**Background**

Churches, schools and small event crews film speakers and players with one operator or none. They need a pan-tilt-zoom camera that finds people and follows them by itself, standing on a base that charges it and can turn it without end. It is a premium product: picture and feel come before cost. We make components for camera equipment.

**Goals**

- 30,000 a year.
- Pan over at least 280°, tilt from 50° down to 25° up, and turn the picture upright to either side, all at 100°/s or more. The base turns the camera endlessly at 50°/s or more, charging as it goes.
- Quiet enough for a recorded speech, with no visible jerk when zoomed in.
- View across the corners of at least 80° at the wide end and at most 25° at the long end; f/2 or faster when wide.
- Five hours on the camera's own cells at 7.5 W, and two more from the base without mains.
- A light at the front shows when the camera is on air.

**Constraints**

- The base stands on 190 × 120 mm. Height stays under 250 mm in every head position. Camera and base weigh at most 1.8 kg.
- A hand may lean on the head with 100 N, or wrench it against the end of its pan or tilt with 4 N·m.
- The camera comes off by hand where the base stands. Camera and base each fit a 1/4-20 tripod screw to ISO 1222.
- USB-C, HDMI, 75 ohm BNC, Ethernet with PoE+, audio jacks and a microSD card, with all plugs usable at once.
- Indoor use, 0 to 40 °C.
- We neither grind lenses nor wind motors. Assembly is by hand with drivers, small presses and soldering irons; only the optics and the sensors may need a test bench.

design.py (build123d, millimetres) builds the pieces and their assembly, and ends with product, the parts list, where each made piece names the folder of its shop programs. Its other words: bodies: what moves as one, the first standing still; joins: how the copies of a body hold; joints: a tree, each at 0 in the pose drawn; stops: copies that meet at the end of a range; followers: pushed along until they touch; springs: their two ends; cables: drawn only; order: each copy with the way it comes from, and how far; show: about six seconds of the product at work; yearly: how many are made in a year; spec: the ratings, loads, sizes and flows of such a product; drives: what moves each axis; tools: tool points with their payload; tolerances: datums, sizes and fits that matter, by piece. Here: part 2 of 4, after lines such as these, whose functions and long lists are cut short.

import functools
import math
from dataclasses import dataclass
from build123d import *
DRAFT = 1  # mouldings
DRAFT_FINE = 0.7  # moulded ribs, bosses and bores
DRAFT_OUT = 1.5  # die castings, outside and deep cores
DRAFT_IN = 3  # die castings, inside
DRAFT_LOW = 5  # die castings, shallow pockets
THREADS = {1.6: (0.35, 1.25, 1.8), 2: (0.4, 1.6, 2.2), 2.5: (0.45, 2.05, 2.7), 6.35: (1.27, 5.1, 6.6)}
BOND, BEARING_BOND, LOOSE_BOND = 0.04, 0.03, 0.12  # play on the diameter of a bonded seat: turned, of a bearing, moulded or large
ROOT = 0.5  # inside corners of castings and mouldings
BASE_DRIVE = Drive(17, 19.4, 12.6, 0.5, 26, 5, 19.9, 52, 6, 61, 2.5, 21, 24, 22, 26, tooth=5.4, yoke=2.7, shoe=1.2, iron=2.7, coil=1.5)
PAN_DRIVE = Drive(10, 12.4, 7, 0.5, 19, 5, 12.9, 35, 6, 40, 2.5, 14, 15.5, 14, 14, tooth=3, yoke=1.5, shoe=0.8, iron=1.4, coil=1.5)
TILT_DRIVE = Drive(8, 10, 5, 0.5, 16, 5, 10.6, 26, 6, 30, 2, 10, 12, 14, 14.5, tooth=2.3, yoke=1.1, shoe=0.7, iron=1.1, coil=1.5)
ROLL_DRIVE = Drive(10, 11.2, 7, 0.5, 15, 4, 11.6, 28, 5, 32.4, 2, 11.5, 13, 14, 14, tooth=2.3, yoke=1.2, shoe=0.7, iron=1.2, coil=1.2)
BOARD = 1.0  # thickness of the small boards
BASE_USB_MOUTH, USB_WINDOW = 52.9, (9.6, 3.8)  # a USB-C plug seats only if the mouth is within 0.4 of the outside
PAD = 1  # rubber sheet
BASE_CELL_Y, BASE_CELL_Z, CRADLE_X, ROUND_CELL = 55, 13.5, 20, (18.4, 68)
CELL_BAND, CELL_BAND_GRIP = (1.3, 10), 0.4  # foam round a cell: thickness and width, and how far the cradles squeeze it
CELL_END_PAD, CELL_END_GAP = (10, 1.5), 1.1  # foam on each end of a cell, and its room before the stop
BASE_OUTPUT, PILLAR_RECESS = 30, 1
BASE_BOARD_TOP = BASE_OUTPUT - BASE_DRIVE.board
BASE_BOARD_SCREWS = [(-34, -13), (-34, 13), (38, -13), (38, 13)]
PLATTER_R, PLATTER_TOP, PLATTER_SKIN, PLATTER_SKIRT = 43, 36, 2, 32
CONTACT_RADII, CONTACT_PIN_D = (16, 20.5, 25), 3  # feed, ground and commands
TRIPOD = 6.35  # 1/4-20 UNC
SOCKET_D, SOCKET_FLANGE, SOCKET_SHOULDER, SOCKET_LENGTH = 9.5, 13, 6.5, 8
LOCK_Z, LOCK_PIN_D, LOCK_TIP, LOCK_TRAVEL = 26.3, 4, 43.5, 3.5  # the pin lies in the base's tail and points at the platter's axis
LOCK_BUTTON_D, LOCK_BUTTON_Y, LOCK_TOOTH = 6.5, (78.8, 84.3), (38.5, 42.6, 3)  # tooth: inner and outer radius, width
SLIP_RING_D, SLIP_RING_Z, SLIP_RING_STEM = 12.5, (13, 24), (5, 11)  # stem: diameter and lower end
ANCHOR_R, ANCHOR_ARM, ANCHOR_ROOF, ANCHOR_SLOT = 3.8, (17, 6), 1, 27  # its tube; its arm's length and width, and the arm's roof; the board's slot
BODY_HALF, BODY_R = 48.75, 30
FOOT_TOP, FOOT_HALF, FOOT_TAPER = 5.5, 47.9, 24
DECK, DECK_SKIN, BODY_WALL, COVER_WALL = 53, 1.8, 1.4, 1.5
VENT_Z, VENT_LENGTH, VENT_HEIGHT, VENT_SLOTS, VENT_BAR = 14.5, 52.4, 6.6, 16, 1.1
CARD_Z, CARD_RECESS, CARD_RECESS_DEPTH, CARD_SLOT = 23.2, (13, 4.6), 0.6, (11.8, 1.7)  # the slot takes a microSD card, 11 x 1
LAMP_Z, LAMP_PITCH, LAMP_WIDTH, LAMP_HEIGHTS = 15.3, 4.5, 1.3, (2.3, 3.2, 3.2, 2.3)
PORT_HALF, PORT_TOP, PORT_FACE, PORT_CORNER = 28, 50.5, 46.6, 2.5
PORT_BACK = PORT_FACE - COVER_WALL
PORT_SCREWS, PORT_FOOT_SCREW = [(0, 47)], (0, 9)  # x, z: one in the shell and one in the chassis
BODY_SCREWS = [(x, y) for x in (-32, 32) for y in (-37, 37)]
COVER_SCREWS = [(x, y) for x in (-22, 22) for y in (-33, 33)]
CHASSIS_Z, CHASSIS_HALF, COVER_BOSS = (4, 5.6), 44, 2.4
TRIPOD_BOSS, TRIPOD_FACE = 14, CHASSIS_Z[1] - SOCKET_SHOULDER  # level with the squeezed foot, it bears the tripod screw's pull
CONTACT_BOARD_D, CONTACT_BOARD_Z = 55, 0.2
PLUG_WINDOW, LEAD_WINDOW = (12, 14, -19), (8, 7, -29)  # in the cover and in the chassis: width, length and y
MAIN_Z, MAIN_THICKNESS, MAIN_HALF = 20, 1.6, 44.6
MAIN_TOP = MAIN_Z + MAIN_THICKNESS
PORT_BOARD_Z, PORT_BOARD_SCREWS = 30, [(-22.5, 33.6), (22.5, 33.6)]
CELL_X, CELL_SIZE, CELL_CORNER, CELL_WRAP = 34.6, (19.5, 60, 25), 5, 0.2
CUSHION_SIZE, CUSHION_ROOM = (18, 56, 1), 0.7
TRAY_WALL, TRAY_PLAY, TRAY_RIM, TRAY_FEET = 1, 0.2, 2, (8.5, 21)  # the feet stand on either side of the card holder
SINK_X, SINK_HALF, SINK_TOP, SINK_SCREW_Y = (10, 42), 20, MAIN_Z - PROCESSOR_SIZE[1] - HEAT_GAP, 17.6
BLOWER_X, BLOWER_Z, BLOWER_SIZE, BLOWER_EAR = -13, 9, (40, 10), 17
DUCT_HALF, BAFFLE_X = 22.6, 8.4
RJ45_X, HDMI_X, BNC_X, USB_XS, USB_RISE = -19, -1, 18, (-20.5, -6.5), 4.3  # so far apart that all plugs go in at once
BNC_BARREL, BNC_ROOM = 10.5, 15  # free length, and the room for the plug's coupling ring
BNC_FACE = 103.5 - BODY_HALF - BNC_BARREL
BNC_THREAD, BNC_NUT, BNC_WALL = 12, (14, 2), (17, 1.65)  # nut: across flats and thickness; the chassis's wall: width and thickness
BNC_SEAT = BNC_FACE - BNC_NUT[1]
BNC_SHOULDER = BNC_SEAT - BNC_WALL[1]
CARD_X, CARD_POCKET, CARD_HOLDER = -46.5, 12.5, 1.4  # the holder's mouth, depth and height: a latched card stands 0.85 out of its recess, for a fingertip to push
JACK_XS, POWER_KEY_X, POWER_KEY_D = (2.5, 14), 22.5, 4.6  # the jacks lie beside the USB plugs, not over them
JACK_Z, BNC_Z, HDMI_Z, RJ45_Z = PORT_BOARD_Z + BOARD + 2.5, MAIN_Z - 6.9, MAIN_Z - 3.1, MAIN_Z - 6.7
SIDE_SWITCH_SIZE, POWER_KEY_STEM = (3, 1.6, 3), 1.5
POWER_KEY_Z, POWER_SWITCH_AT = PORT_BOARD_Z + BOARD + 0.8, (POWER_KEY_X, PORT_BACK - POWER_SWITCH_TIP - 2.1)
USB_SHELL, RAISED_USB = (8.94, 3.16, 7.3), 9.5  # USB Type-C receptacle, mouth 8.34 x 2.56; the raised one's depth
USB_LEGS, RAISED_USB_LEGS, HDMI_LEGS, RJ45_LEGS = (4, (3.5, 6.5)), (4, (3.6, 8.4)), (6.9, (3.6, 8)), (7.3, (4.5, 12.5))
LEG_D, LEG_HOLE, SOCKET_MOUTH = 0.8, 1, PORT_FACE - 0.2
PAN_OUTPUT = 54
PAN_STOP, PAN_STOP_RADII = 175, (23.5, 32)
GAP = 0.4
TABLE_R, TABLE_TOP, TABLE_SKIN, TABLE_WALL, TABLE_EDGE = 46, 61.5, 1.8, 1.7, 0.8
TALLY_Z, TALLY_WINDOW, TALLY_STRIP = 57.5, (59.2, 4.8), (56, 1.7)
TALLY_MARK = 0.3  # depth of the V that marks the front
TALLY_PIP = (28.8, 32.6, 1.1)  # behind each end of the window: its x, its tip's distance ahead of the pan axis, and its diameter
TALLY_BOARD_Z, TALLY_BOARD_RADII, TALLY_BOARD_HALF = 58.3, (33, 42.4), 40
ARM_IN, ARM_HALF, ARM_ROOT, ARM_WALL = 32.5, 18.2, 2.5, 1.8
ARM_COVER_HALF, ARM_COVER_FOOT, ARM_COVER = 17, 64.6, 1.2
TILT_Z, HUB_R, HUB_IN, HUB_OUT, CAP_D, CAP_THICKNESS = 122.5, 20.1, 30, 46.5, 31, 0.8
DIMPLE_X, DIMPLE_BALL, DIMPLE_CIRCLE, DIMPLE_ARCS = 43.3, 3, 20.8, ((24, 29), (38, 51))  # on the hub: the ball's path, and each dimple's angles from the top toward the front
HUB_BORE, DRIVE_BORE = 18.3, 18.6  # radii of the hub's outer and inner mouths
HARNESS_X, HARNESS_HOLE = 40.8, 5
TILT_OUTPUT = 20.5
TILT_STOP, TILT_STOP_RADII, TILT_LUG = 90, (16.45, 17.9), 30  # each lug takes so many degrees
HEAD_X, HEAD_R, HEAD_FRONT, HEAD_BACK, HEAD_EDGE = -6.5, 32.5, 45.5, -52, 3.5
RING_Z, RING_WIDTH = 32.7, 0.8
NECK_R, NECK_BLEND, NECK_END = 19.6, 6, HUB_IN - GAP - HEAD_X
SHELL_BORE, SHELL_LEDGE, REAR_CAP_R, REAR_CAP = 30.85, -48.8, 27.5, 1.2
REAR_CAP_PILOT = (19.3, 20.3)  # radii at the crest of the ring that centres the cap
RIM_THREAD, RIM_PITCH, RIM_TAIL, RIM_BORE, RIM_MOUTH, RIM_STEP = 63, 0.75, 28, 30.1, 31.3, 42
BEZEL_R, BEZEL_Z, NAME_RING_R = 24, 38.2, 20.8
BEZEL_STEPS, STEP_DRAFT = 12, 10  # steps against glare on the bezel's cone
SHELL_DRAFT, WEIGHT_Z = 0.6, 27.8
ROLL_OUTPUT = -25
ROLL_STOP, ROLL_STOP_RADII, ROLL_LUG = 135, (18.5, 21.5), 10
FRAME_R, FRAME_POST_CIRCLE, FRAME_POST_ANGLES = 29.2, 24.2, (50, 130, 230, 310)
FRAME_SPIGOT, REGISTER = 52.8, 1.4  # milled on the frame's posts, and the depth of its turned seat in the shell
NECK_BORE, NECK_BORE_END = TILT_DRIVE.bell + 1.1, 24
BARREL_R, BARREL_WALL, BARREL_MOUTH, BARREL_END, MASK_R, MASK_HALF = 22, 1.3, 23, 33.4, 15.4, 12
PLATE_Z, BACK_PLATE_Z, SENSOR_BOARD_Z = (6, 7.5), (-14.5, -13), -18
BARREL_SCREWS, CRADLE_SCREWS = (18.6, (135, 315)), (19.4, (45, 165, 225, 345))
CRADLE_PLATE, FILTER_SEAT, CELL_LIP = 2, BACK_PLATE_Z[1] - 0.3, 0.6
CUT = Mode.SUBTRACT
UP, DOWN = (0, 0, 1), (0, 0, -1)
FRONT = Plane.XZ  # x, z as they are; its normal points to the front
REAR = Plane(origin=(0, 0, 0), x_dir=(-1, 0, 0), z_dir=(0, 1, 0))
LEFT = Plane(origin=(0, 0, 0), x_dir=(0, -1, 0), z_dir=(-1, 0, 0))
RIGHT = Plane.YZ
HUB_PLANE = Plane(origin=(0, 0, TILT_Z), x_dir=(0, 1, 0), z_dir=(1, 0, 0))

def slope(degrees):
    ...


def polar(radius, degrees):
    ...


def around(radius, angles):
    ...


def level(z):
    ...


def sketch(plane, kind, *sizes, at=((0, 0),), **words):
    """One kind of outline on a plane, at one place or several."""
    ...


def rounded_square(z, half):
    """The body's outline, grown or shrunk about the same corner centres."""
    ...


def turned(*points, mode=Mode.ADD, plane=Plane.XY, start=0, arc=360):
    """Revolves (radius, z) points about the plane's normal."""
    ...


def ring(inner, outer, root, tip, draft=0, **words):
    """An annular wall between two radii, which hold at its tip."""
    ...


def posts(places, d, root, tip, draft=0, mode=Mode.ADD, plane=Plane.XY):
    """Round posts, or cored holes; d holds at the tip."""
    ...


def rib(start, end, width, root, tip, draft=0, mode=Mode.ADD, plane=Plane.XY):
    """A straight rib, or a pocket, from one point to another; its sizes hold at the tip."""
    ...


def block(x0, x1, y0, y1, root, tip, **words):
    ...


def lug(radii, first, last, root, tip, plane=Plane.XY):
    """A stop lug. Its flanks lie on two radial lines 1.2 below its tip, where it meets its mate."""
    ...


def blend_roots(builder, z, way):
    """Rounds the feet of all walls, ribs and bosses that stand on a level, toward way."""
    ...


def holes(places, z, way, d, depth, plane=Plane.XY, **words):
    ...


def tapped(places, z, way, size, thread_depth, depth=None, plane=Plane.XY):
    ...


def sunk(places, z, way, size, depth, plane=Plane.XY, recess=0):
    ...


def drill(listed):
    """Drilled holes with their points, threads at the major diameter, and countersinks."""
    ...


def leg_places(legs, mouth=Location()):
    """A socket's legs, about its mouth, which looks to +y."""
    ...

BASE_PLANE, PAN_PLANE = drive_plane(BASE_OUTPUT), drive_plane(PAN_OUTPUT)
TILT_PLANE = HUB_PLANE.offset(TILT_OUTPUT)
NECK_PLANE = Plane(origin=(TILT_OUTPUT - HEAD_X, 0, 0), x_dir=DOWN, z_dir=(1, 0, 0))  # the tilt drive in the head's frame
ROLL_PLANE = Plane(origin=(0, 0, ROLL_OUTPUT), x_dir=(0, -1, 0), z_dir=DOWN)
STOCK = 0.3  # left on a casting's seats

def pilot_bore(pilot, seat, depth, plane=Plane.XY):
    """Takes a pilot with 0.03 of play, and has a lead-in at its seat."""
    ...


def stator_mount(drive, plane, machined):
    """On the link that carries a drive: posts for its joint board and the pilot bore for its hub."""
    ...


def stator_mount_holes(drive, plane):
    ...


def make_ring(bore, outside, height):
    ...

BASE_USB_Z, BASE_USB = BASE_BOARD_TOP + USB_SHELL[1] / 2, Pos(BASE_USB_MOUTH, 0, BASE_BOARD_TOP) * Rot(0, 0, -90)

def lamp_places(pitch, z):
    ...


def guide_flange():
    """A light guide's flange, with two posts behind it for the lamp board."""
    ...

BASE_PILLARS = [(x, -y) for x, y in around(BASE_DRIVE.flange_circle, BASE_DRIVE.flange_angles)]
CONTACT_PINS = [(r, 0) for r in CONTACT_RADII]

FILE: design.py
def rotor_mount(drive, face, skin, machined):
    """Under a table: four bosses for the bell, and the pilot ring, which is open to +x for the leads."""
    tip, bore = face - (0 if machined else STOCK), drive.head / 2
    posts(around(drive.bell_circle, drive.bell_angles), 5.2, skin + 0.3, tip, DRAFT_LOW)
    ring(bore - 0.15, bore + 1.7, skin + 0.3, tip, DRAFT_LOW)
    block(bore - 3, bore + 4, -3, 3, tip - 0.1, skin, draft=DRAFT_LOW, mode=CUT)
    if machined:
        pilot_bore(drive.head, face, drive.head_height + 0.3)


def platter_holes():
    """The holes for the bell's screws are drilled through, and lie under the camera"""
    return (tapped(around(BASE_DRIVE.bell_circle, BASE_DRIVE.bell_angles), BASE_OUTPUT, 1, 2.5, 4.2, PLATTER_TOP - BASE_OUTPUT + 0.5)
            + holes(CONTACT_PINS, PLATTER_TOP, -1, CONTACT_PIN_D, PLATTER_SKIN + 2, reamed=True))


STUD_SEAT, STUD_LENGTH, STUD_KNURL = PLATTER_TOP - 3.4, 9.5, 2.5


def make_platter(machined=True):
    """Carries the camera on the base drive"""
    skin = PLATTER_TOP - PLATTER_SKIN
    with BuildPart() as platter:
        turned((0, PLATTER_TOP), (PLATTER_R - 0.6, PLATTER_TOP), (PLATTER_R - 0.15, PLATTER_TOP - 0.5), (PLATTER_R, PLATTER_SKIRT), (PLATTER_R - 1.6, PLATTER_SKIRT),
               (PLATTER_R - 1.8, skin - 0.6), (PLATTER_R - 2.4, skin), (5.4, skin), (5, STUD_SEAT), (0, STUD_SEAT))
        rotor_mount(BASE_DRIVE, BASE_OUTPUT, skin, machined)
        for angle in BASE_DRIVE.bell_angles:
            rib(polar(BASE_DRIVE.head / 2 + 1, angle), polar(PLATTER_R - 1.2, angle), 1.5, skin + 0.3, PLATTER_SKIRT + 0.3, DRAFT_LOW)
            inner, outer, width = LOCK_TOOTH
            rib(polar(inner, angle), polar(outer - 0.2, angle), width, skin + 0.3, LOCK_Z - LOCK_PIN_D / 2, DRAFT_OUT)
        blend_roots(platter, skin, -1)
        if machined:
            posts([(0, 0)], TRIPOD, STUD_SEAT, PLATTER_TOP, mode=CUT)
            drill(platter_holes())
    return platter.part


def make_stud():
    """1/4-20 UNC to ISO 1222, knurled under its head. The camera is spun onto it while the lock pin holds the platter"""
    r = TRIPOD / 2
    with BuildPart() as stud:
        turned((0, STUD_LENGTH), (r - 0.6, STUD_LENGTH), (r, STUD_LENGTH - 0.6), (r, STUD_KNURL + 0.3), (r + 0.04, STUD_KNURL), (r + 0.04, 0), (4.4, 0), (4.4, -0.8), (0, -0.8))
    return stud.part


@functools.cache
def make_contact_pin():
    """A sprung pin in its barbed insulating sleeve, pressed in 0.8 of its stroke, with z = 0 at the platter's top"""
    tip, sleeve = PAD + CONTACT_BOARD_Z, CONTACT_PIN_D / 2 + 0.035
    with BuildPart() as pin:
        turned((0, -4.3), (0.5, -4.3), (0.5, -3.2), (1.9, -3.2), (1.9, -PLATTER_SKIN), (sleeve, -PLATTER_SKIN), (sleeve, 0.2), (0.6, 0.2), (0.6, tip - 0.3), (0.3, tip), (0, tip))
    return pin.part


def make_slip_ring_case():
    """Turns with the shaft"""
    with BuildPart() as case:
        turned((0, SLIP_RING_Z[1]), (SLIP_RING_D / 2, SLIP_RING_Z[1]), (SLIP_RING_D / 2, SLIP_RING_Z[0]), (2.55, SLIP_RING_Z[0]), (2.55, SLIP_RING_Z[0] + 1.5),
               (4.05, SLIP_RING_Z[0] + 1.5), (4.05, SLIP_RING_Z[1] - 1.5), (0, SLIP_RING_Z[1] - 1.5))
    return case.part


def make_slip_ring_core():
    """Stands with the base"""
    with BuildPart() as core:
        posts([(0, 0)], *SLIP_RING_STEM, SLIP_RING_Z[0] + 2)
        posts([(0, 0)], 8, SLIP_RING_Z[0] + 1.55, SLIP_RING_Z[1] - 1.55)
    return core.part


ANCHOR_FLOOR = BASE_BOARD_TOP - ANCHOR_ROOF + 0.2


def make_slip_ring_anchor():
    """Bonded on the core's stem, it leads the wires down a tube and out under a roof, 1.3 below all that turns. This arm floats in a slot of the base board,
    where it takes the brushes' drag and does not strain the ring's bearings"""
    stem, end, top, (length, width) = SLIP_RING_STEM[0] / 2 + BOND, SLIP_RING_STEM[1], SLIP_RING_Z[0] - 0.3, ANCHOR_ARM
    with BuildPart() as anchor:
        block(-length, 0, -width / 2, width / 2, ANCHOR_FLOOR, ANCHOR_FLOOR + ANCHOR_ROOF)
        posts([(0, 0)], 2 * ANCHOR_R - 0.2, ANCHOR_FLOOR, top, DRAFT_FINE)
        for side in (-1, 1):  # cheeks, which keep the wires under the roof and lead the arm into its slot
            y = side * (width / 2 - 0.7)
            rib((0.3 - length, y), (-2.5, y), 0.9, ANCHOR_FLOOR, ANCHOR_FLOOR - 2, 7)
        turned((0, ANCHOR_FLOOR), (2.5, ANCHOR_FLOOR), (2, ANCHOR_FLOOR + 0.8), (2.05, end), (stem, end), (stem + 0.03, top), (0, top), mode=CUT)
    return anchor.part


@functools.cache
def make_round_cell():
    """An 18650 cell in a second sleeve, with insulated ends"""
    r, half = ROUND_CELL[0] / 2, ROUND_CELL[1] / 2
    with BuildPart() as cell:
        turned((0, -half), (r - 0.4, -half), (r, 0.5 - half), (r, half - 0.5), (r - 0.4, half), (0, half))
    return cell.part


def make_cell_band():
    """Foam tape that cushions a cell and keeps it off the metal floor"""
    return make_ring(ROUND_CELL[0], ROUND_CELL[0] + 2 * CELL_BAND[0], CELL_BAND[1])


def make_cell_end_pad():
    """Foam that keeps a cell's end off its metal stop"""
    with BuildPart() as pad:
        posts([(0, 0)], CELL_END_PAD[0], 0, CELL_END_PAD[1])
    return pad.part


BASE_BOARD_OUTLINE = (-45, BASE_USB_MOUTH - 2, 26.5)  # x from, x to, half width


def make_base_board():
    """Charger, feed to the camera, motor driver and angle sensor of the base"""
    left, right, half = BASE_BOARD_OUTLINE
    with BuildPart() as board:
        with BuildSketch():
            with Locations(((left + right) / 2, 0)):
                RectangleRounded(right - left, 2 * half, 3)
            with Locations(*BASE_PILLARS):
                Circle(3.8, mode=CUT)
            Circle(ANCHOR_R + 0.5, mode=CUT)
            RectangleRounded(ANCHOR_SLOT, ANCHOR_ARM[1] + 0.15, 1, align=(Align.MAX, Align.CENTER), mode=CUT)
            with Locations(*BASE_BOARD_SCREWS):
                Circle(THREADS[2][2] / 2, mode=CUT)
            with Locations(*leg_places(USB_LEGS, BASE_USB)):
                Circle(LEG_HOLE / 2, mode=CUT)
        extrude(amount=BOARD)
    return board.part


@functools.cache
def make_usb_socket(rise=USB_SHELL[1] / 2, depth=USB_SHELL[2], legs=USB_LEGS, board=BOARD):
    """USB Type-C; the mouth is at y = 0 and looks to +y, with its middle so high over the board at z = 0."""
    width, height, _ = USB_SHELL
    middle = [(0, rise)]
    with BuildPart() as socket:
        extrude(sketch(FRONT, RectangleRounded, width, height, 1.3, at=middle), depth)
        if rise > height / 2:
            block(-width / 2, width / 2, -depth, -2, 0, rise - 0.3)
        posts(leg_places(legs), LEG_D, rise, -board)
        extrude(sketch(FRONT, RectangleRounded, 8.34, 2.56, 1.2, at=middle), 6.2, mode=CUT)
        extrude(sketch(FRONT.offset(1.7), Rectangle, 6.69, 0.7, at=middle), 5)
    return socket.part


# ---------------------------------------------------------------- Body
CEILING = DECK - DECK_SKIN
CELL_BOTTOM = CEILING - PAD - CELL_SIZE[2]
TRAY_FLOOR = CELL_BOTTOM - CELL_WRAP - CUSHION_ROOM
WELL_FLOOR = PAN_OUTPUT - PAN_DRIVE.back
WELL_R = PAN_DRIVE.bell / 2 + 0.7


def body_inside(z):
    return BODY_HALF - BODY_WALL - (z - FOOT_TOP) * slope(DRAFT_OUT)


def body_shell_holes():
    return (stator_mount_holes(PAN_DRIVE, PAN_PLANE) + tapped(BODY_SCREWS, MAIN_TOP, 1, 2.5, 8.2, 9.5)
            + tapped(PORT_BOARD_SCREWS, PORT_BOARD_Z + BOARD, 1, 2, 4.8, 6) + tapped(PORT_SCREWS, PORT_BACK, -1, 2, 6.3, 7.3, REAR))


def port_window(start, end):
    """The room of the rear wall's window, between two distances outward from the port panel's back. It widens outward, the way that its slide draws"""
    more = start * slope(DRAFT_IN)
    outline = sketch(REAR.offset(PORT_BACK + start), RectangleRounded, 2 * (PORT_HALF + more), 2 * (PORT_TOP + more), PORT_CORNER + more)
    return extrude(outline, end - start, taper=-DRAFT_IN, mode=Mode.PRIVATE)


def make_body_shell(machined=True):
    with BuildPart() as shell:
        extrude(rounded_square(FOOT_TOP, BODY_HALF), DECK - FOOT_TOP)
        fillet(shell.edges().group_by(Axis.Z)[-1], 1)
        extrude(rounded_square(FOOT_TOP, body_inside(FOOT_TOP)), CEILING - FOOT_TOP, taper=DRAFT_OUT, mode=CUT)
        add(port_window(-5, 5), mode=CUT)
        # The well of the pan drive, a lip under the turntable and the pan stop
        posts([(0, 0)], 2 * WELL_R + 3, CEILING + 0.5, WELL_FLOOR - PAN_DRIVE.wall, 2.5)
        posts([(0, 0)], 2 * WELL_R, DECK + 0.1, WELL_FLOOR + STOCK, 2.5, CUT)
        if machined:
            posts([(0, 0)], 2 * WELL_R - 0.8, WELL_FLOOR + 1, WELL_FLOOR, mode=CUT)
        stator_mount(PAN_DRIVE, PAN_PLANE, machined)
        lip = TABLE_R - TABLE_WALL - GAP
        ring(lip - 1.3, lip - 0.1, DECK - 0.1, DECK + 1.1, DRAFT_LOW)
        half = (180 - PAN_STOP) / 2
        lug(PAN_STOP_RADII, 90 - half, 90 + half, DECK - 0.1, DECK + 2.3)
        # Bosses for the chassis, the port board and the port panel
        posts(BODY_SCREWS, 4.6, CEILING + 0.5, MAIN_TOP, DRAFT_OUT)
        for x, y in BODY_SCREWS:
            centre = Vector(math.copysign(BODY_HALF - BODY_R, x), math.copysign(BODY_HALF - BODY_R, y))
            wall = centre + (Vector(x, y) - centre).normalized() * (BODY_R - 1.3)
            rib((x, y), (wall.X, wall.Y), 1.2, CEILING + 0.5, MAIN_TOP + 2, DRAFT_OUT)
        posts(PORT_BOARD_SCREWS, 4.2, CEILING + 0.5, PORT_BOARD_Z + BOARD, 2)
        for x, z in PORT_SCREWS:
            block(x - 2.2, x + 2.2, PORT_BACK - 4, PORT_BACK + 1.8, CEILING + 0.5, z - 2.4, draft=DRAFT_IN)
        add(port_window(0, 5), mode=CUT)
        blend_roots(shell, CEILING, -1)
        # Grilles, card slot and charge lamps
        for side in (LEFT, RIGHT):
            extrude(sketch(side.offset(BODY_HALF - 4), RectangleRounded, VENT_LENGTH, VENT_HEIGHT, 1.5, at=[(0, VENT_Z)]), 5, mode=CUT)
        extrude(sketch(LEFT.offset(BODY_HALF - CARD_RECESS_DEPTH), RectangleRounded, *CARD_RECESS, 0.8, at=[(0, CARD_Z)]), 2, mode=CUT)
        extrude(sketch(LEFT.offset(BODY_HALF - 3), RectangleRounded, *CARD_SLOT, 0.5, at=[(0, MAIN_TOP + 0.9)]), 3, mode=CUT)
        for place, height in zip(lamp_places(LAMP_PITCH, LAMP_Z), LAMP_HEIGHTS):
            extrude(sketch(FRONT.offset(BODY_HALF - 3), SlotOverall, height + 0.2, LAMP_WIDTH + 0.2, rotation=90, at=[place]), 4, mode=CUT)
        if machined:
            drill(body_shell_holes())
    return shell.part


@functools.cache
def make_grille():
    """Drawn at the right side, about the vent's height."""
    pitch = (VENT_LENGTH - 2) / VENT_SLOTS
    inside = body_inside(VENT_Z)
    with BuildPart() as grille:
        with BuildPart():
            extrude(rounded_square(-VENT_HEIGHT, BODY_HALF - 0.15), 2 * VENT_HEIGHT)
            extrude(rounded_square(-VENT_HEIGHT, inside - 0.6), 2 * VENT_HEIGHT, mode=CUT)
            extrude(sketch(RIGHT, RectangleRounded, VENT_LENGTH - 0.3, VENT_HEIGHT - 0.3, 1.35), BODY_HALF, mode=Mode.INTERSECT)
        with BuildPart():  # the flange is bonded behind the wall
            extrude(rounded_square(-VENT_HEIGHT, body_inside(VENT_Z - VENT_HEIGHT) - 0.03), 2 * VENT_HEIGHT, taper=DRAFT_OUT)
            extrude(rounded_square(-VENT_HEIGHT, inside - 1.3), 2 * VENT_HEIGHT, mode=CUT)
            extrude(sketch(RIGHT, RectangleRounded, VENT_LENGTH + 2.6, VENT_HEIGHT + 2.6, 1.5), BODY_HALF, mode=Mode.INTERSECT)
        with BuildSketch(RIGHT):
            with GridLocations(pitch, 0, VENT_SLOTS, 1):
                Rectangle(pitch - VENT_BAR, VENT_HEIGHT - 0.3)
        extrude(amount=BODY_HALF + 1, mode=CUT)
    return grille.part


def make_body_light_guide():
    with BuildPart() as guide:
        guide_flange()
        for place, height in zip(lamp_places(LAMP_PITCH, 0), LAMP_HEIGHTS):
            extrude(sketch(Plane.XY, SlotOverall, height, LAMP_WIDTH, rotation=90, at=[place]), BODY_HALF - body_inside(LAMP_Z))
    return guide.part


CONTACT_ROOF = CONTACT_BOARD_Z + BOARD


def make_bottom_cover():
    """Its tapered side shows as the black foot."""
    recess = CONTACT_BOARD_D / 2 + 0.15
    with BuildPart() as cover:
        extrude(rounded_square(FOOT_TOP, FOOT_HALF), -FOOT_TOP, taper=FOOT_TAPER)
        fillet(cover.edges().group_by(Axis.Z)[0], 1)
        extrude(rounded_square(FOOT_TOP, FOOT_HALF - 1.6), COVER_WALL - FOOT_TOP, taper=FOOT_TAPER, mode=CUT)
        turned((0, 1), (recess + 1.8, 1), (recess + 1, COVER_BOSS), (0, COVER_BOSS))
        ring(TRIPOD_BOSS / 2 + 1.7, recess, 0, CONTACT_ROOF, mode=CUT)
        posts([(0, 0)], TRIPOD_BOSS + 0.9, 0, COVER_BOSS, mode=CUT)
        extrude(sketch(Plane.XY, RectangleRounded, *PLUG_WINDOW[:2], 1, at=[(0, PLUG_WINDOW[2])]), COVER_BOSS, mode=CUT)
        posts(COVER_SCREWS, 6.4, 1, COVER_BOSS, DRAFT_LOW)
        blend_roots(cover, COVER_WALL, 1)
        drill(sunk(COVER_SCREWS, 0, 1, 2, COVER_BOSS + 1))
    return cover.part


def make_contact_board():
    """Three rings for the platter's pins"""
    with BuildPart() as board:
        ring(TRIPOD_BOSS / 2 + 1.85, CONTACT_BOARD_D / 2, 0, BOARD)
    return board.part


BLOWER_SCREWS = [(BLOWER_X - BLOWER_EAR, -BLOWER_EAR), (BLOWER_X - BLOWER_EAR, BLOWER_EAR)]
SINK_SCREWS = [(sum(SINK_X) / 2, -SINK_SCREW_Y), (sum(SINK_X) / 2, SINK_SCREW_Y)]

BNC_CUTTER = 4  # squares both faces of the socket's wall
BNC_CUTS = [(BNC_SHOULDER - BNC_CUTTER / 2, CHASSIS_Z[1] + 0.7), (BNC_SEAT + BNC_CUTTER / 2, CHASSIS_Z[0] - 0.5)]  # y and z of its tip


def chassis_holes():
    low, high = CHASSIS_Z
    return (holes(BODY_SCREWS, MAIN_Z, -1, THREADS[2.5][2], MAIN_Z - low + 0.5) + holes(SINK_SCREWS, high, -1, THREADS[2][2], 2.5)
            + holes([(0, 0)], high, -1, SOCKET_D - 0.1, SOCKET_SHOULDER + 1) + tapped(COVER_SCREWS, high, -1, 2, 4.2) + tapped(BLOWER_SCREWS, BLOWER_Z, -1, 2, 6)
            + tapped([PORT_FOOT_SCREW], PORT_BACK, -1, 2, 4.3, 5.2, REAR))


def make_chassis(machined=True):
    """Carries the tripod socket, the cooler and the main board"""
    low, high = CHASSIS_Z
    with BuildPart() as chassis:
        extrude(rounded_square(low, CHASSIS_HALF + 0.9), high - low, taper=DRAFT_LOW)
        posts(BODY_SCREWS, 5.2, high - 0.5, MAIN_Z, 2)
        posts(BLOWER_SCREWS, 4.4, high - 0.5, BLOWER_Z, DRAFT_LOW)
        posts(COVER_SCREWS, 4.6, low + 0.5, COVER_BOSS, DRAFT_LOW)
        posts([(0, 0)], TRIPOD_BOSS, low + 0.5, TRIPOD_FACE, DRAFT_IN)
        for side in (-1, 1):  # the walls of the air duct, which also stiffen the plate
            rib((-CHASSIS_HALF + 2, side * DUCT_HALF), (CHASSIS_HALF - 2, side * DUCT_HALF), 1.4, high - 0.5, MAIN_Z - 3, DRAFT_IN)
        rib((BAFFLE_X, -DUCT_HALF), (BAFFLE_X, DUCT_HALF), 1.2, high - 0.5, BLOWER_Z + 1, DRAFT_IN)  # parts the blower's outlet from its inlet
        extrude(sketch(level(high), RectangleRounded, *LEAD_WINDOW[:2], 2, at=[(0, LEAD_WINDOW[2])]), low - high, taper=2 * DRAFT_LOW, mode=CUT)
        posts([(0, 0)], SOCKET_D - 2, high, TRIPOD_FACE, DRAFT_LOW, CUT)
        # The wall that the BNC socket is screwed to, with a notch for its thread
        (width, _), r = BNC_WALL, BNC_THREAD / 2 + 0.2
        block(BNC_X - width / 2, BNC_X + width / 2, BNC_SHOULDER - 0.1, BNC_SEAT + 0.1, high - 0.5, BNC_Z + 4.4, draft=DRAFT_OUT)
        with BuildSketch(REAR.offset(BNC_SHOULDER - 2)):
            with Locations((-BNC_X, BNC_Z)):
                Circle(r)
                Polygon((0.01 - r, -0.35), (r - 0.01, -0.35), (r + 0.3, 5), (-r - 0.3, 5), align=None)
        extrude(amount=5, mode=CUT)
        blend_roots(chassis, high, 1)
        blend_roots(chassis, low, -1)
        x, z = PORT_FOOT_SCREW
        block(x - 2.2, x + 2.2, PORT_BACK - 6.5, PORT_BACK - 0.15, low, z + 2.3, draft=DRAFT_OUT)
        if machined:
            for y, z in BNC_CUTS:
                extrude(sketch(level(z), SlotCenterToCenter, width + 1, BNC_CUTTER, at=[(BNC_X, y)]), MAIN_Z, mode=CUT)
            drill(chassis_holes())
    return chassis.part

def sink_section():
    """y and z of the extrusion: a base on top, two legs and nine fins hanging from it."""
    leg, fin, count, root, foot = 4.8, 1, 9, SINK_TOP - 2.2, CHASSIS_Z[1]
    gap = (2 * (SINK_HALF - leg) - count * fin) / (count + 1)
    points = [(SINK_HALF, foot), (SINK_HALF, SINK_TOP), (-SINK_HALF, SINK_TOP), (-SINK_HALF, foot), (leg - SINK_HALF, foot), (leg - SINK_HALF, root)]
    for k in range(count):
        y = leg - SINK_HALF + gap + k * (gap + fin)
        points += [(y, root), (y, foot + 2), (y + fin, foot + 2), (y + fin, root)]
    return points + [(SINK_HALF - leg, root), (SINK_HALF - leg, foot)]


def heat_sink_holes():
    return tapped(SINK_SCREWS, CHASSIS_Z[1], 1, 2, 5.2, 6.5)


def make_heat_sink():
    """Sawn from a finned section"""
    with BuildPart() as sink:
        with BuildSketch(RIGHT.offset(SINK_X[0])):
            Polygon(*sink_section(), align=None)
        extrude(amount=SINK_X[1] - SINK_X[0])
        drill(heat_sink_holes())
    return sink.part


@functools.cache
def make_slab(length, width, height, corner=0):
    with BuildPart() as slab:
        with BuildSketch():
            RectangleRounded(length, width, corner) if corner else Rectangle(length, width)
        extrude(amount=height)
    return slab.part


def make_cell_pad():
    """Foam with adhesive on both faces"""
    with BuildPart() as pad:
        extrude(sketch(Plane.XY, RectangleRounded, *CELL_SIZE[:2], CELL_CORNER), PAD)
    return pad.part


@functools.cache
def make_cell_wrap():
    """Tape that insulates a cell's pouch underneath and at its sides, up to the middle of its pad"""
    width, length, height = CELL_SIZE
    with BuildPart() as wrap:
        extrude(sketch(level(-CELL_WRAP), RectangleRounded, width + 2 * CELL_WRAP, length + 2 * CELL_WRAP, CELL_CORNER + CELL_WRAP), CELL_WRAP + height + PAD / 2)
        extrude(sketch(Plane.XY, RectangleRounded, width, length, CELL_CORNER), height + PAD, mode=CUT)
        for y in (-19, 19):  # on the side away from the shell: a left cell's leads come out at the one, a right cell's at the other
            block(0, width, y - 2, y + 2, 1.4, 5, mode=CUT)
    return wrap.part


@functools.cache
def make_cell_cushion():
    """Foam under a cell, which its tray squeezes by a third"""
    with BuildPart() as cushion:
        extrude(sketch(Plane.XY, RectangleRounded, *CUSHION_SIZE[:2], 2), CUSHION_SIZE[2])
    return cushion.part


def make_cell_tray():
    """Stands on the main board, with z = 0 on its floor, and keeps a cell's pouch off the card holder and the board"""
    width, length, _ = CELL_SIZE
    outline = lambda z, more: sketch(level(z), RectangleRounded, width + 2 * more, length + 2 * more, CELL_CORNER + more)
    with BuildPart() as tray:
        extrude(outline(-TRAY_WALL, CELL_WRAP + TRAY_PLAY + TRAY_WALL + 0.1), TRAY_WALL + TRAY_RIM, taper=DRAFT)
        extrude(outline(TRAY_RIM, CELL_WRAP + TRAY_PLAY + 0.05), -TRAY_RIM, taper=DRAFT, mode=CUT)
        fillet(tray.edges().filter_by_position(Axis.Z, -0.01, 0.01), ROOT)
        for y in (*TRAY_FEET, *(-y for y in TRAY_FEET)):
            rib((1 - width / 2, y), (width / 2 - 1, y), TRAY_WALL, -TRAY_WALL, MAIN_TOP - TRAY_FLOOR, DRAFT)
    return tray.part


def make_blower():
    """Draws in from below and blows to +x."""
    size, height = BLOWER_SIZE
    ears = [(x - BLOWER_X, y) for x, y in BLOWER_SCREWS]
    with BuildPart() as blower:
        posts([(0, 0)], size, 0, height)
        block(0, size / 2, -size / 2, size / 2, 0, height)
        extrude(sketch(Plane.XY, RectangleRounded, size, size, 3), 2)
        posts([(0, 0)], size - 2.4, 1, height - 1, mode=CUT)
        block(0, size / 2, 5 - size / 2, size / 2 - 5, 1, height - 1, mode=CUT)
        posts([(0, 0)], 26, 0, 1, mode=CUT)
        posts([(0, 0)], 15, 2, height - 0.5)
        for k in range(15):
            rib(polar(7, 24 * k), polar(16.5, 24 * k + 20), 0.6, 2, height - 2)
        posts(ears, THREADS[2][2], 0, 2, mode=CUT)
    return blower.part


MAIN_NOTCH = (14, -39)  # half width and y of its inner edge, for the lamp board


def make_main_board():
    """Processor, boot flash, radio, serialiser, line drivers, port guards, charger and converters"""
    with BuildPart() as board:
        with BuildSketch():
            RectangleRounded(2 * MAIN_HALF, 2 * MAIN_HALF, MAIN_HALF - BODY_HALF + BODY_R)
            with Locations((0, MAIN_NOTCH[1])):
                RectangleRounded(2 * MAIN_NOTCH[0], 20, 1, align=(Align.CENTER, Align.MAX), mode=CUT)
            with Locations((BNC_X - BNC_WALL[0] / 2 - 1, BNC_SEAT - 0.3)):  # room for the BNC socket's nut
                RectangleRounded(30, 10, 1, align=(Align.MIN, Align.MIN), mode=CUT)
            with Locations(*BODY_SCREWS):
                Circle(THREADS[2.5][2] / 2, mode=CUT)
            for legs, mouth in ((RJ45_LEGS, Pos(RJ45_X, PORT_BACK)), (HDMI_LEGS, Pos(HDMI_X, SOCKET_MOUTH)), *((RAISED_USB_LEGS, Pos(x, SOCKET_MOUTH)) for x in USB_XS)):
                with Locations(*leg_places(legs, mouth)):
                    Circle(LEG_HOLE / 2, mode=CUT)
        extrude(amount=MAIN_THICKNESS)
    return board.part


PORT_BOARD_OUTLINE = (26, 30, 43.2)  # half width, y from, y to
KEY_NOTCH = (3.4, 1.2)  # half of it lies in the board's edge, and clears the power key's stem over its whole stroke


def make_port_board():
    """Audio jacks and the power switch"""
    half, near, far = PORT_BOARD_OUTLINE
    with BuildPart() as board:
        extrude(sketch(Plane.XY, RectangleRounded, 2 * half, far - near, 1.5, at=[(0, (near + far) / 2)]), BOARD)
        posts(PORT_BOARD_SCREWS, THREADS[2][2], 0, BOARD, mode=CUT)
        extrude(sketch(Plane.XY, RectangleRounded, *KEY_NOTCH, 0.5, at=[(POWER_KEY_X, far)]), BOARD, mode=CUT)
    return board.part


def make_port_panel():
    """In the plane of the rear wall, seen from inside"""
    bottom = FOOT_TOP + 0.1
    with BuildPart() as panel:
        with BuildSketch():
            with Locations((0, (bottom + PORT_TOP - 0.1) / 2)):
                outline = Rectangle(2 * PORT_HALF - 0.2, PORT_TOP - 0.1 - bottom)
            fillet(outline.vertices().group_by(Axis.Y)[-1], PORT_CORNER - 0.1)
            with Locations((RJ45_X, RJ45_Z + 0.4)):
                RectangleRounded(13, 11.8, 0.5, mode=CUT)
            with Locations((HDMI_X, HDMI_Z)):
                RectangleRounded(15.6, 6.4, 1, mode=CUT)
            with Locations((BNC_X, 0)):
                SlotCenterToCenter(2 * BNC_Z, BNC_ROOM, rotation=90, mode=CUT)
            with Locations(*[(x, MAIN_TOP + USB_RISE) for x in USB_XS]):
                RectangleRounded(*USB_WINDOW, 1.5, mode=CUT)
            with Locations(*[(x, JACK_Z) for x in JACK_XS]):
                Circle(2.7, mode=CUT)
            with Locations((POWER_KEY_X, POWER_KEY_Z)):
                Circle(POWER_KEY_D / 2 + 0.2, mode=CUT)
        extrude(amount=COVER_WALL)
        drill(sunk([*PORT_SCREWS, PORT_FOOT_SCREW], 0, 1, 2, COVER_WALL + 1))
    return panel.part


def make_power_key():
    """z runs outward from the panel's back"""
    r = POWER_KEY_D / 2
    with BuildPart() as key:
        turned((0, -POWER_KEY_STEM), (1, -POWER_KEY_STEM), (1.05, -1), (r + 1, -1), (r + 1, 0), (r, 0), (r - 0.03, COVER_WALL + 0.2), (r - 0.3, COVER_WALL + 0.5), (0, COVER_WALL + 0.5))
    return key.part


def make_network_jack():
    """RJ45 to IEC 60603-7, hanging under z = 0 with its mouth at y = 0"""
    with BuildPart() as jack:
        block(-8, 8, -21, 0, 0, -13.4)
        posts(leg_places(RJ45_LEGS), LEG_D, 0, MAIN_THICKNESS)
        block(-5.95, 5.95, -14, 0, -1.4, -8.3, mode=CUT)
        block(-3.1, 3.1, -14, 0, -8, -10, mode=CUT)
        block(-2.05, 2.05, -14, 0, -8, -11.6, mode=CUT)
    return jack.part


def make_hdmi_socket():
    """HDMI type A, mouth 14 x 4.55"""
    def mouth(half, high):
        return [(-half, -high), (half, -high), (half, high - 1.3), (half - 1.7, high), (1.7 - half, high), (-half, high - 1.3)]

    middle = [(0, HDMI_Z - MAIN_Z)]
    with BuildPart() as socket:
        extrude(sketch(FRONT, Polygon, *mouth(7.5, 2.8), align=None, at=middle), 11)
        posts(leg_places(HDMI_LEGS), LEG_D, HDMI_Z - MAIN_Z, MAIN_THICKNESS)
        extrude(sketch(FRONT, Polygon, *mouth(7, 2.28), align=None, at=middle), 7, mode=CUT)
        extrude(sketch(FRONT.offset(1), Rectangle, 10.8, 1.3, at=middle), 7)
        block(-5.5, 5.5, -11, -2.5, 0, -1)
    return socket.part


def make_video_socket():
    """75 ohm bulkhead BNC to IEC 61169-8, barrel 9.6, whose tip gives the camera's depth of 103.5."""
    tip, shoulder, middle = BNC_BARREL, BNC_SHOULDER - BNC_FACE, [(0, BNC_Z - MAIN_Z)]
    with BuildPart() as socket:
        block(-7.3, 7.3, shoulder - 12, shoulder, 0, -13)
        posts(middle, BNC_THREAD, shoulder, 0, plane=REAR)
        posts(middle, 9.6, -1, tip, plane=REAR)
        posts([(BNC_Z - MAIN_Z, tip - 4)], 2, -5.5, 5.5, plane=Plane(origin=(0, 0, 0), x_dir=UP, z_dir=(-1, 0, 0)))
        posts(middle, 8.3, 1.5, tip, mode=CUT, plane=REAR)
        posts(middle, 2.1, 1, tip - 3, plane=REAR)
    return socket.part


def make_video_nut():
    """Clamps the BNC socket to the chassis, which takes the cable's pull"""
    with BuildPart() as nut:
        with BuildSketch():
            RegularPolygon(BNC_NUT[0] / 2, 6, major_radius=False)
            Circle(BNC_THREAD / 2, mode=CUT)
        extrude(amount=BNC_NUT[1])
    return nut.part


def make_jack():
    """For a 3.5 mm plug to IEC 60603-11"""
    with BuildPart() as jack:
        block(-3, 3, -11.5, -0.1, 0, 5)
        posts([(0, 2.5)], 5, -1, COVER_WALL, plane=REAR)
        posts([(0, 2.5)], 3.6, -10.5, COVER_WALL, mode=CUT, plane=REAR)
    return jack.part


def make_card_holder():
    """For a microSD card, 15 x 11 x 1"""
    with BuildPart() as holder:
        block(-6.9, 6.9, -15, 0, 0, CARD_HOLDER)
        block(-5.6, 5.6, -CARD_POCKET, 0, 0.15, CARD_HOLDER - 0.15, mode=CUT)
    return holder.part


# ---------------------------------------------------------------- Turntable and arm
TABLE_BOTTOM, TABLE_UNDER = DECK + GAP, TABLE_TOP - TABLE_SKIN
BULKHEAD = TILT_OUTPUT + TILT_DRIVE.back
CHANNEL_HALF, CHANNEL_FOOT = ARM_COVER_HALF - 1.2, ARM_COVER_FOOT + 1.2
TALLY_PADS = around(sum(TALLY_BOARD_RADII) / 2, (-122, -90, -58))


def arm_opening(x, half, foot, clear):
    """The outline of the arm's inner opening, which follows the hub above."""
    with BuildSketch(RIGHT.offset(x), mode=Mode.PRIVATE) as opening:
        with Locations((0, foot)):
            Rectangle(2 * half, TILT_Z - foot, align=(Align.CENTER, Align.MIN))
        with Locations((0, TILT_Z)):
            Circle(HUB_R + clear, mode=CUT)
        fillet(opening.vertices(), 0.9)
    return opening.sketch


def arm_holes():
    return (stator_mount_holes(TILT_DRIVE, TILT_PLANE) + tapped(around(PAN_DRIVE.bell_circle, PAN_DRIVE.bell_angles), PAN_OUTPUT, 1, 2.5, 4.4, 5.8)
            + holes([(HARNESS_X, 0)], TABLE_TOP + 1.5, 1, HARNESS_HOLE, TILT_Z - HUB_BORE + 1.5 - TABLE_TOP - 1.5))


def hub_dimple(first, last):
    """A shallow groove with ball ends, along the hub's rim."""
    start, end = (Plane(HUB_PLANE.from_local_coords((*polar(DIMPLE_CIRCLE, 90 + a), DIMPLE_X)), x_dir=(0, *polar(1, 90 + a)), z_dir=(0, *polar(1, 180 + a))) for a in (first, last))
    with BuildPart(mode=Mode.PRIVATE) as dimple:
        revolve(sketch(start, Circle, DIMPLE_BALL / 2), Axis(HUB_PLANE.origin, HUB_PLANE.z_dir), last - first)
        add([Solid.make_sphere(DIMPLE_BALL / 2, plane, 0, 90) for plane in (Plane(start.origin, x_dir=start.x_dir, z_dir=-start.z_dir), end)])
    return dimple.part


def make_arm(machined=True):
    shoulder = TABLE_TOP - TABLE_EDGE
    with BuildPart() as arm:
        with BuildSketch(FRONT) as table:
            Polygon((0, TABLE_BOTTOM), (TABLE_R + 0.2, TABLE_BOTTOM), (TABLE_R, shoulder), (TABLE_R - 0.25, TABLE_TOP - 0.25), (TABLE_R - TABLE_EDGE, TABLE_TOP), (0, TABLE_TOP), align=None)
        revolve(axis=Axis.Z)
        with BuildPart():  # the upright continues the turntable's cylinder and flares into its top
            posts([(0, 0)], 2 * TABLE_R, shoulder, TILT_Z)
            with BuildSketch(RIGHT.offset(HUB_IN - 1)) as width:
                Rectangle(2 * ARM_HALF, 2 * TILT_Z + 2)
                Rectangle(2 * (ARM_HALF + ARM_ROOT + 1), 2 * TABLE_TOP)
                fillet([v for v in width.vertices() if abs(v.Y - TABLE_TOP) < 0.01 and abs(v.X) < ARM_HALF + 0.01], ARM_ROOT)
            extrude(amount=TABLE_R - HUB_IN + 2, taper=DRAFT_OUT, mode=Mode.INTERSECT)
            with BuildSketch(FRONT) as inner:
                with Locations((ARM_IN, TABLE_TOP - 0.03)):
                    Rectangle(10, TILT_Z, align=(Align.MAX, Align.MIN))
                fillet(inner.vertices().group_by(Axis.Y)[0].sort_by(Axis.X)[-1], ARM_ROOT)
            extrude(amount=TABLE_R, both=True, mode=CUT)
        turned((0, HUB_IN), (HUB_R, HUB_IN), (HUB_R, ARM_IN), (HUB_R - 0.35, HUB_OUT), (0, HUB_OUT), plane=HUB_PLANE)
        # Under the turntable
        skirt = TABLE_R - TABLE_WALL
        turned((0, TABLE_BOTTOM), (skirt, TABLE_BOTTOM), (skirt - 0.45, TABLE_UNDER), (0, TABLE_UNDER), mode=CUT)
        block(ARM_IN + 2.3, HARNESS_X + 1, -10, 10, TABLE_UNDER - 0.1, TABLE_TOP + 1.5, draft=2 * DRAFT_LOW, mode=CUT)
        block(HARNESS_X - 2, HARNESS_X + 2.7, -3, 3, TABLE_UNDER - 0.1, TABLE_TOP + 1.5, draft=DRAFT_LOW, mode=CUT)
        rotor_mount(PAN_DRIVE, PAN_OUTPUT, TABLE_UNDER, machined)
        for x, y in around(PAN_DRIVE.bell_circle, PAN_DRIVE.bell_angles[::3]):
            rib((x, y), polar(skirt + 0.5, math.copysign(21, y)), 2, TABLE_UNDER + 0.3, DECK + 3, DRAFT_LOW)
        half = (180 - PAN_STOP) / 2
        lug(PAN_STOP_RADII, -90 - half, -90 + half, TABLE_UNDER + 0.3, TABLE_BOTTOM + 0.3)
        posts(TALLY_PADS, 5, TABLE_UNDER + 0.3, TALLY_BOARD_Z + BOARD, 2 * DRAFT_LOW)
        with BuildPart(mode=CUT):
            extrude(sketch(FRONT, SlotOverall, *TALLY_WINDOW, at=[(0, TALLY_Z)]), TABLE_R + 1)
            posts([(0, 0)], 2 * (skirt - 1), TABLE_BOTTOM, TABLE_TOP, mode=CUT)
        # The harness channel and the cover's rebate
        extrude(arm_opening(ARM_IN, ARM_COVER_HALF, ARM_COVER_FOOT, 0.1), ARM_COVER, mode=CUT)
        with BuildPart(mode=CUT):
            extrude(arm_opening(ARM_IN, CHANNEL_HALF, CHANNEL_FOOT, 0.5), TABLE_R - ARM_IN, taper=DRAFT_IN)
            posts([(0, 0)], 2 * (TABLE_R - ARM_WALL), TABLE_TOP, TILT_Z, mode=Mode.INTERSECT)
        # The hub: the drive's room, a bulkhead, the board's room and two stops
        posts([(0, 0)], 2 * DRIVE_BORE - 0.8, HUB_IN, BULKHEAD - STOCK, 4.4, CUT, HUB_PLANE)
        if machined:
            posts([(0, 0)], TILT_DRIVE.bell + 0.8, BULKHEAD - 1, BULKHEAD, mode=CUT, plane=HUB_PLANE)
        posts([(0, 0)], 2 * HUB_BORE - 1, HUB_OUT, BULKHEAD + TILT_DRIVE.wall, 3.2, CUT, HUB_PLANE)
        stator_mount(TILT_DRIVE, TILT_PLANE, machined)
        for side in (-1, 1):
            near = 90 + side * (TILT_STOP + TILT_LUG / 2)
            lug((TILT_STOP_RADII[0], DRIVE_BORE + 0.3), *sorted((near, near + side * TILT_LUG)), BULKHEAD - 0.1, HUB_IN + 1.5, HUB_PLANE)
        if machined:
            add([hub_dimple(*arc) for arc in DIMPLE_ARCS], mode=CUT)
            drill(arm_holes())
    return arm.part


COVER_RIB_Y, COVER_RIB_CREST = CHANNEL_HALF - 0.85, ARM_IN + ARM_COVER + 2


def make_arm_cover():
    with BuildPart() as cover:
        extrude(arm_opening(ARM_IN, ARM_COVER_HALF - 0.15, ARM_COVER_FOOT + 0.15, 0.25), ARM_COVER)
        for y in (-COVER_RIB_Y, COVER_RIB_Y):  # ribs that locate it in the channel
            rib((y, CHANNEL_FOOT + 1.5), (y, TILT_Z - HUB_R), 1, ARM_IN + 1, COVER_RIB_CREST, DRAFT, plane=RIGHT)
    return cover.part


CAP_SEAT = BODY_HALF - CAP_THICKNESS


def make_hub_ring():
    """The hub's chamfered end; z is the body's x."""
    spigot = HUB_BORE - 0.16
    with BuildPart() as end:
        turned((spigot - 1.1, HUB_OUT - 1.2), (spigot - 0.2, HUB_OUT - 1.2), (spigot, HUB_OUT - 0.9), (spigot, HUB_OUT), (HUB_R - 0.35, HUB_OUT), (HUB_R - 0.38, HUB_OUT + 0.65), (CAP_D / 2 + 0.9, BODY_HALF),
               (CAP_D / 2 + 0.15, BODY_HALF), (CAP_D / 2 + 0.1, CAP_SEAT), (CAP_D / 2 - 1.6, CAP_SEAT), (CAP_D / 2 - 1.6, CAP_SEAT - 1), (spigot - 1.2, CAP_SEAT - 1))
    return end.part


def make_hub_cap():
    with BuildPart() as cap:
        posts([(0, 0)], CAP_D, 0, CAP_THICKNESS)
    return cap.part


def make_tally_window():
    with BuildPart() as window:
        ring(TABLE_R - TABLE_WALL - 0.2, TABLE_R - 0.05, TABLE_BOTTOM, TABLE_TOP)
        with BuildSketch(FRONT):
            with Locations((0, TALLY_Z)):
                SlotOverall(TALLY_WINDOW[0] - 0.2, TALLY_WINDOW[1] - 0.2)
                SlotOverall(TALLY_STRIP[0] + 0.2, TALLY_STRIP[1] + 0.2, mode=CUT)
        extrude(amount=TABLE_R, mode=Mode.INTERSECT)
        with BuildSketch(level(TABLE_BOTTOM)):
            with Locations((0, 0.05 - TABLE_R)):
                RegularPolygon(TALLY_MARK, 4)
        extrude(amount=TABLE_TOP - TABLE_BOTTOM, mode=CUT)
        x, tip, d = TALLY_PIP  # one of the two pips takes the gate, clear of the turntable either way up
        posts([(-x, TALLY_Z), (x, TALLY_Z)], d, tip + 1.7, tip, DRAFT, plane=FRONT)
    return window.part


def make_tally_guide():
    with BuildPart() as guide:
        ring(TALLY_BOARD_RADII[1] + 0.9, TABLE_R, TABLE_BOTTOM, TABLE_TOP)
        extrude(sketch(FRONT, SlotOverall, *TALLY_STRIP, at=[(0, TALLY_Z)]), TABLE_R, mode=Mode.INTERSECT)
    return guide.part


def make_tally_board():
    """The lamps behind the tally strip"""
    with BuildPart() as board:
        ring(*TALLY_BOARD_RADII, 0, BOARD, start=-90 - TALLY_BOARD_HALF, arc=2 * TALLY_BOARD_HALF)
    return board.part


# ---------------------------------------------------------------- Head
FRAME_POSTS = around(FRAME_POST_CIRCLE, FRAME_POST_ANGLES)
THREAD_BORE_END = RING_Z - 7.5


def head_shell_holes():
    return sunk(FRAME_POSTS, HEAD_BACK + REAR_CAP, 1, 2, 2.6)


def make_head_shell(machined=True):
    front, ledge = RING_Z + (0 if machined else STOCK), SHELL_LEDGE + STOCK
    with BuildPart() as shell:
        posts([(0, 0)], 2 * HEAD_R, HEAD_BACK, front)
        fillet(shell.edges().filter_by(GeomType.CIRCLE).sort_by(Axis.Z)[0], HEAD_EDGE)
        shell.part = shell.part.rotate(Axis.Z, 180)  # the seam lies away from the neck
        posts([(0, 0)], 2 * (NECK_R - NECK_BLEND * slope(2)), 0, NECK_END + NECK_BLEND, 2, plane=RIGHT)
        fillet(shell.edges().filter_by(GeomType.BSPLINE), NECK_BLEND)
        posts([(0, 0)], 2 * HEAD_R, NECK_END, NECK_END + 2 * NECK_BLEND, mode=CUT, plane=RIGHT)
        # A lip that laps into the hub, with the tilt stop on it
        ring(NECK_BORE / 2 - 0.6, TILT_STOP_RADII[1], NECK_END - 0.1, NECK_END + 1.5, DRAFT_LOW, plane=RIGHT)
        lug((TILT_STOP_RADII[0] + 0.1, TILT_STOP_RADII[1] - 0.1), -TILT_LUG / 2, TILT_LUG / 2, NECK_END + 1, NECK_END + 4, RIGHT)
        posts([(0, 0)], NECK_BORE - 1.7, NECK_END + 1.5, 22, 2, CUT, RIGHT)
        # The inside, the ledge and the register for the frame, and the rear cap's seat
        deep = SHELL_BORE - (front - SHELL_LEDGE) * slope(SHELL_DRAFT)
        turned((0, front), (SHELL_BORE, front), (deep, ledge + 0.5), (deep - 0.5, ledge), (20.5, ledge), (20.8, HEAD_BACK + REAR_CAP),
               (REAR_CAP_R, HEAD_BACK + REAR_CAP), (REAR_CAP_R + 0.15, HEAD_BACK), (0, HEAD_BACK), mode=CUT)
        ring(FRAME_SPIGOT / 2 - STOCK, FRAME_SPIGOT / 2 + 1.5, ledge - 0.1, SHELL_LEDGE + REGISTER, DRAFT_LOW)
        if machined:
            pilot_bore(FRAME_SPIGOT, SHELL_LEDGE + REGISTER, -REGISTER)
            posts([(0, 0)], NECK_BORE, NECK_END + 2, NECK_BORE_END, mode=CUT, plane=RIGHT)
            posts([(0, 0)], RIM_THREAD - RIM_PITCH, RING_Z, THREAD_BORE_END, mode=CUT)
            posts([(0, 0)], RIM_THREAD, RING_Z, RIM_TAIL - 1, mode=CUT)
            drill(head_shell_holes())
    return shell.part


def make_rear_cap():
    inner, outer = REAR_CAP_PILOT
    with BuildPart() as cap:
        turned((0, 0), (REAR_CAP_R - 0.3, 0), (REAR_CAP_R - 0.13, 0.2), (REAR_CAP_R - 0.1, REAR_CAP), (outer + 0.1, REAR_CAP), (outer, REAR_CAP + 1), (inner, REAR_CAP + 1),
               (inner - 0.1, REAR_CAP), (0, REAR_CAP))
    return cap.part


def rim_outline():
    """From the thread's end to the front: thread, relief, the red ring's seat, the outside."""
    r, seat = RIM_THREAD / 2, RING_Z + RING_WIDTH
    return [(r - 0.5, RIM_TAIL), (r, RIM_TAIL + 0.5), (r, RING_Z - 1.2), (r - 0.55, RING_Z - 1.2), (r - 0.55, RING_Z), (r, RING_Z), (r, seat),
            (HEAD_R, seat), (HEAD_R, HEAD_FRONT - 0.35), (HEAD_R - 0.35, HEAD_FRONT)]


def rim_bore():
    return [(RIM_MOUTH + 0.3, HEAD_FRONT), (RIM_MOUTH, HEAD_FRONT - 0.3), (RIM_MOUTH, RIM_STEP), (RIM_BORE, RIM_STEP), (RIM_BORE, RIM_TAIL)]


def make_front_rim():
    with BuildPart() as rim:
        turned(*rim_outline(), *rim_bore())
    return rim.part


def make_red_ring():
    return make_ring(RIM_THREAD + 0.1, 2 * HEAD_R, RING_WIDTH)


def weight_bore():
    return [(RIM_BORE - 1, RIM_STEP - 1), (BEZEL_R + 1, BEZEL_Z - 1.8), (BEZEL_R + 1, WEIGHT_Z)]


def weight_outline():
    return [(RIM_BORE - LOOSE_BOND / 2, WEIGHT_Z), (RIM_BORE - LOOSE_BOND / 2, RIM_STEP - 1)]


def make_balance_ring():
    """Sets the head's centre of mass on the tilt axis"""
    with BuildPart() as weight:
        turned(*weight_outline(), *weight_bore())
    return weight.part


def make_bezel():
    seat, lip = RIM_MOUTH - LOOSE_BOND / 2, HEAD_FRONT - 0.7
    run, rise = (seat - 1.2 - BEZEL_R) / BEZEL_STEPS, (lip - BEZEL_Z) / BEZEL_STEPS
    steps = [(BEZEL_R + i * run + out, BEZEL_Z + (i + up) * rise) for i in range(BEZEL_STEPS) for out, up in ((0, 0), (rise * slope(STEP_DRAFT), 1))]
    with BuildPart() as bezel:
        turned((BEZEL_R, BEZEL_Z - 1.6), *steps, (seat - 0.8, lip), (seat - 0.75, lip - 1.2), (seat, lip - 1.2), (seat, RIM_STEP), (seat - 2, RIM_STEP), (BEZEL_R + 0.4, BEZEL_Z - 1.6))
    return bezel.part


FRAME_PLATE = (ROLL_OUTPUT - ROLL_DRIVE.back - ROLL_DRIVE.wall, ROLL_OUTPUT - ROLL_DRIVE.back)
FRAME_TIP, FRAME_CHANNEL, FRAME_FLAT, FRAME_RING = 13, 3.4, -28.8, (23.4, 25.8)
TILT_FACE = TILT_OUTPUT - HEAD_X


def head_frame_holes():
    return (stator_mount_holes(ROLL_DRIVE, ROLL_PLANE) + tapped(FRAME_POSTS, SHELL_LEDGE, 1, 2, 4.8, 6)
            + tapped(around(TILT_DRIVE.bell_circle, TILT_DRIVE.bell_angles), 0, -1, 2, 6.2, plane=NECK_PLANE))


def make_head_frame(machined=True):
    """An angle that carries the roll drive on the tilt drive"""
    rear, front = FRAME_PLATE
    lean = (FRAME_TIP - rear) * slope(DRAFT)
    inner = BARREL_R + 0.8
    with BuildPart() as frame:
        with BuildPart():  # the side member: two beams and a web, with the harness between them
            turned((inner, rear), (FRAME_R, rear), (FRAME_R - lean, FRAME_TIP), (inner + lean, FRAME_TIP))
            block(inner - 4, FRAME_R + 1, -9.6, 9.6, rear, FRAME_TIP, draft=DRAFT, mode=Mode.INTERSECT)
            loft([sketch(level(FRAME_TIP), Rectangle, 2 * (TILT_FACE - 1.2), 2 * FRAME_CHANNEL + 2 * lean), sketch(level(rear), Rectangle, 2 * (TILT_FACE - 1.2 - lean), 2 * FRAME_CHANNEL)], ruled=True, mode=CUT)
        turned((0, rear), (FRAME_R, rear), (FRAME_R - (front + STOCK - rear) * slope(DRAFT), front + STOCK), (0, front + STOCK))
        block(-FRAME_R - 1, FRAME_FLAT, -8, 8, rear, front + STOCK, mode=CUT)  # a flat for the gate
        block(inner - 4, TILT_FACE - 2.3, -FRAME_CHANNEL + 0.3, FRAME_CHANNEL - 0.3, front + STOCK, rear, draft=DRAFT_LOW, mode=CUT)
        ring(*FRAME_RING, front, front + 7, DRAFT_OUT, start=15, arc=330)  # leads the posts' load into the side member
        posts(FRAME_POSTS, 5, rear + 0.5, SHELL_LEDGE - (0 if machined else STOCK), DRAFT_IN)
        for side in (-1, 1):
            near = 90 + side * (ROLL_STOP + ROLL_LUG / 2)
            lug((ROLL_STOP_RADII[0], FRAME_RING[0] + 0.8), *sorted((near, near + side * ROLL_LUG)), front, ROLL_OUTPUT - 6.5)
        stator_mount(ROLL_DRIVE, ROLL_PLANE, machined)
        if machined:
            posts([(0, 0)], ROLL_DRIVE.bell + 0.8, front + 1, front, mode=CUT)
            block(TILT_FACE, FRAME_R + 1, -12, 12, -TILT_DRIVE.bell / 2 - 0.7, FRAME_TIP + 1, mode=CUT)
            pilot_bore(TILT_DRIVE.head, 0, -7, NECK_PLANE)
            ring(FRAME_SPIGOT / 2, FRAME_R, SHELL_LEDGE, SHELL_LEDGE + REGISTER + 0.4, mode=CUT)
            drill(head_frame_holes())
    return frame.part


FRAME_SLEEVE, FRAME_SLEEVE_Y, FRAME_SLEEVE_END = (5.2, 2.1), 0.45, -9


def beside_lens(z):
    """x of the harness, which lies against the side member's web."""
    return TILT_FACE - 1.2 - (FRAME_TIP - z) * slope(DRAFT) - FRAME_SLEEVE[1] / 2


def make_frame_sleeve():
    """Pressed flat and bonded in the channel, it keeps the harness off the rolling lens and the plate's edge"""
    width, depth = FRAME_SLEEVE
    with BuildPart() as sleeve:
        with BuildSketch():
            SlotOverall(width, depth, rotation=90)
            SlotOverall(width - 0.5, depth - 0.5, rotation=90, mode=CUT)
        extrude(amount=FRAME_SLEEVE_END - FRAME_PLATE[0])
    return sleeve.part


CRADLE_TOP, CRADLE_FLAT = ROLL_OUTPUT + CRADLE_PLATE, BARREL_R - 0.1
HEAT_PAD_AT, HEAT_PAD_SIZE = (0, -11.6), (7, 3.6)  # behind the sensor board, below the sensor


def cradle_holes():
    return (tapped(around(ROLL_DRIVE.bell_circle, ROLL_DRIVE.bell_angles), ROLL_OUTPUT, 1, 2, 4.6)
            + holes(around(*CRADLE_SCREWS), ROLL_OUTPUT - STOCK, 1, 2.4, BACK_PLATE_Z[0] - ROLL_OUTPUT + 1))
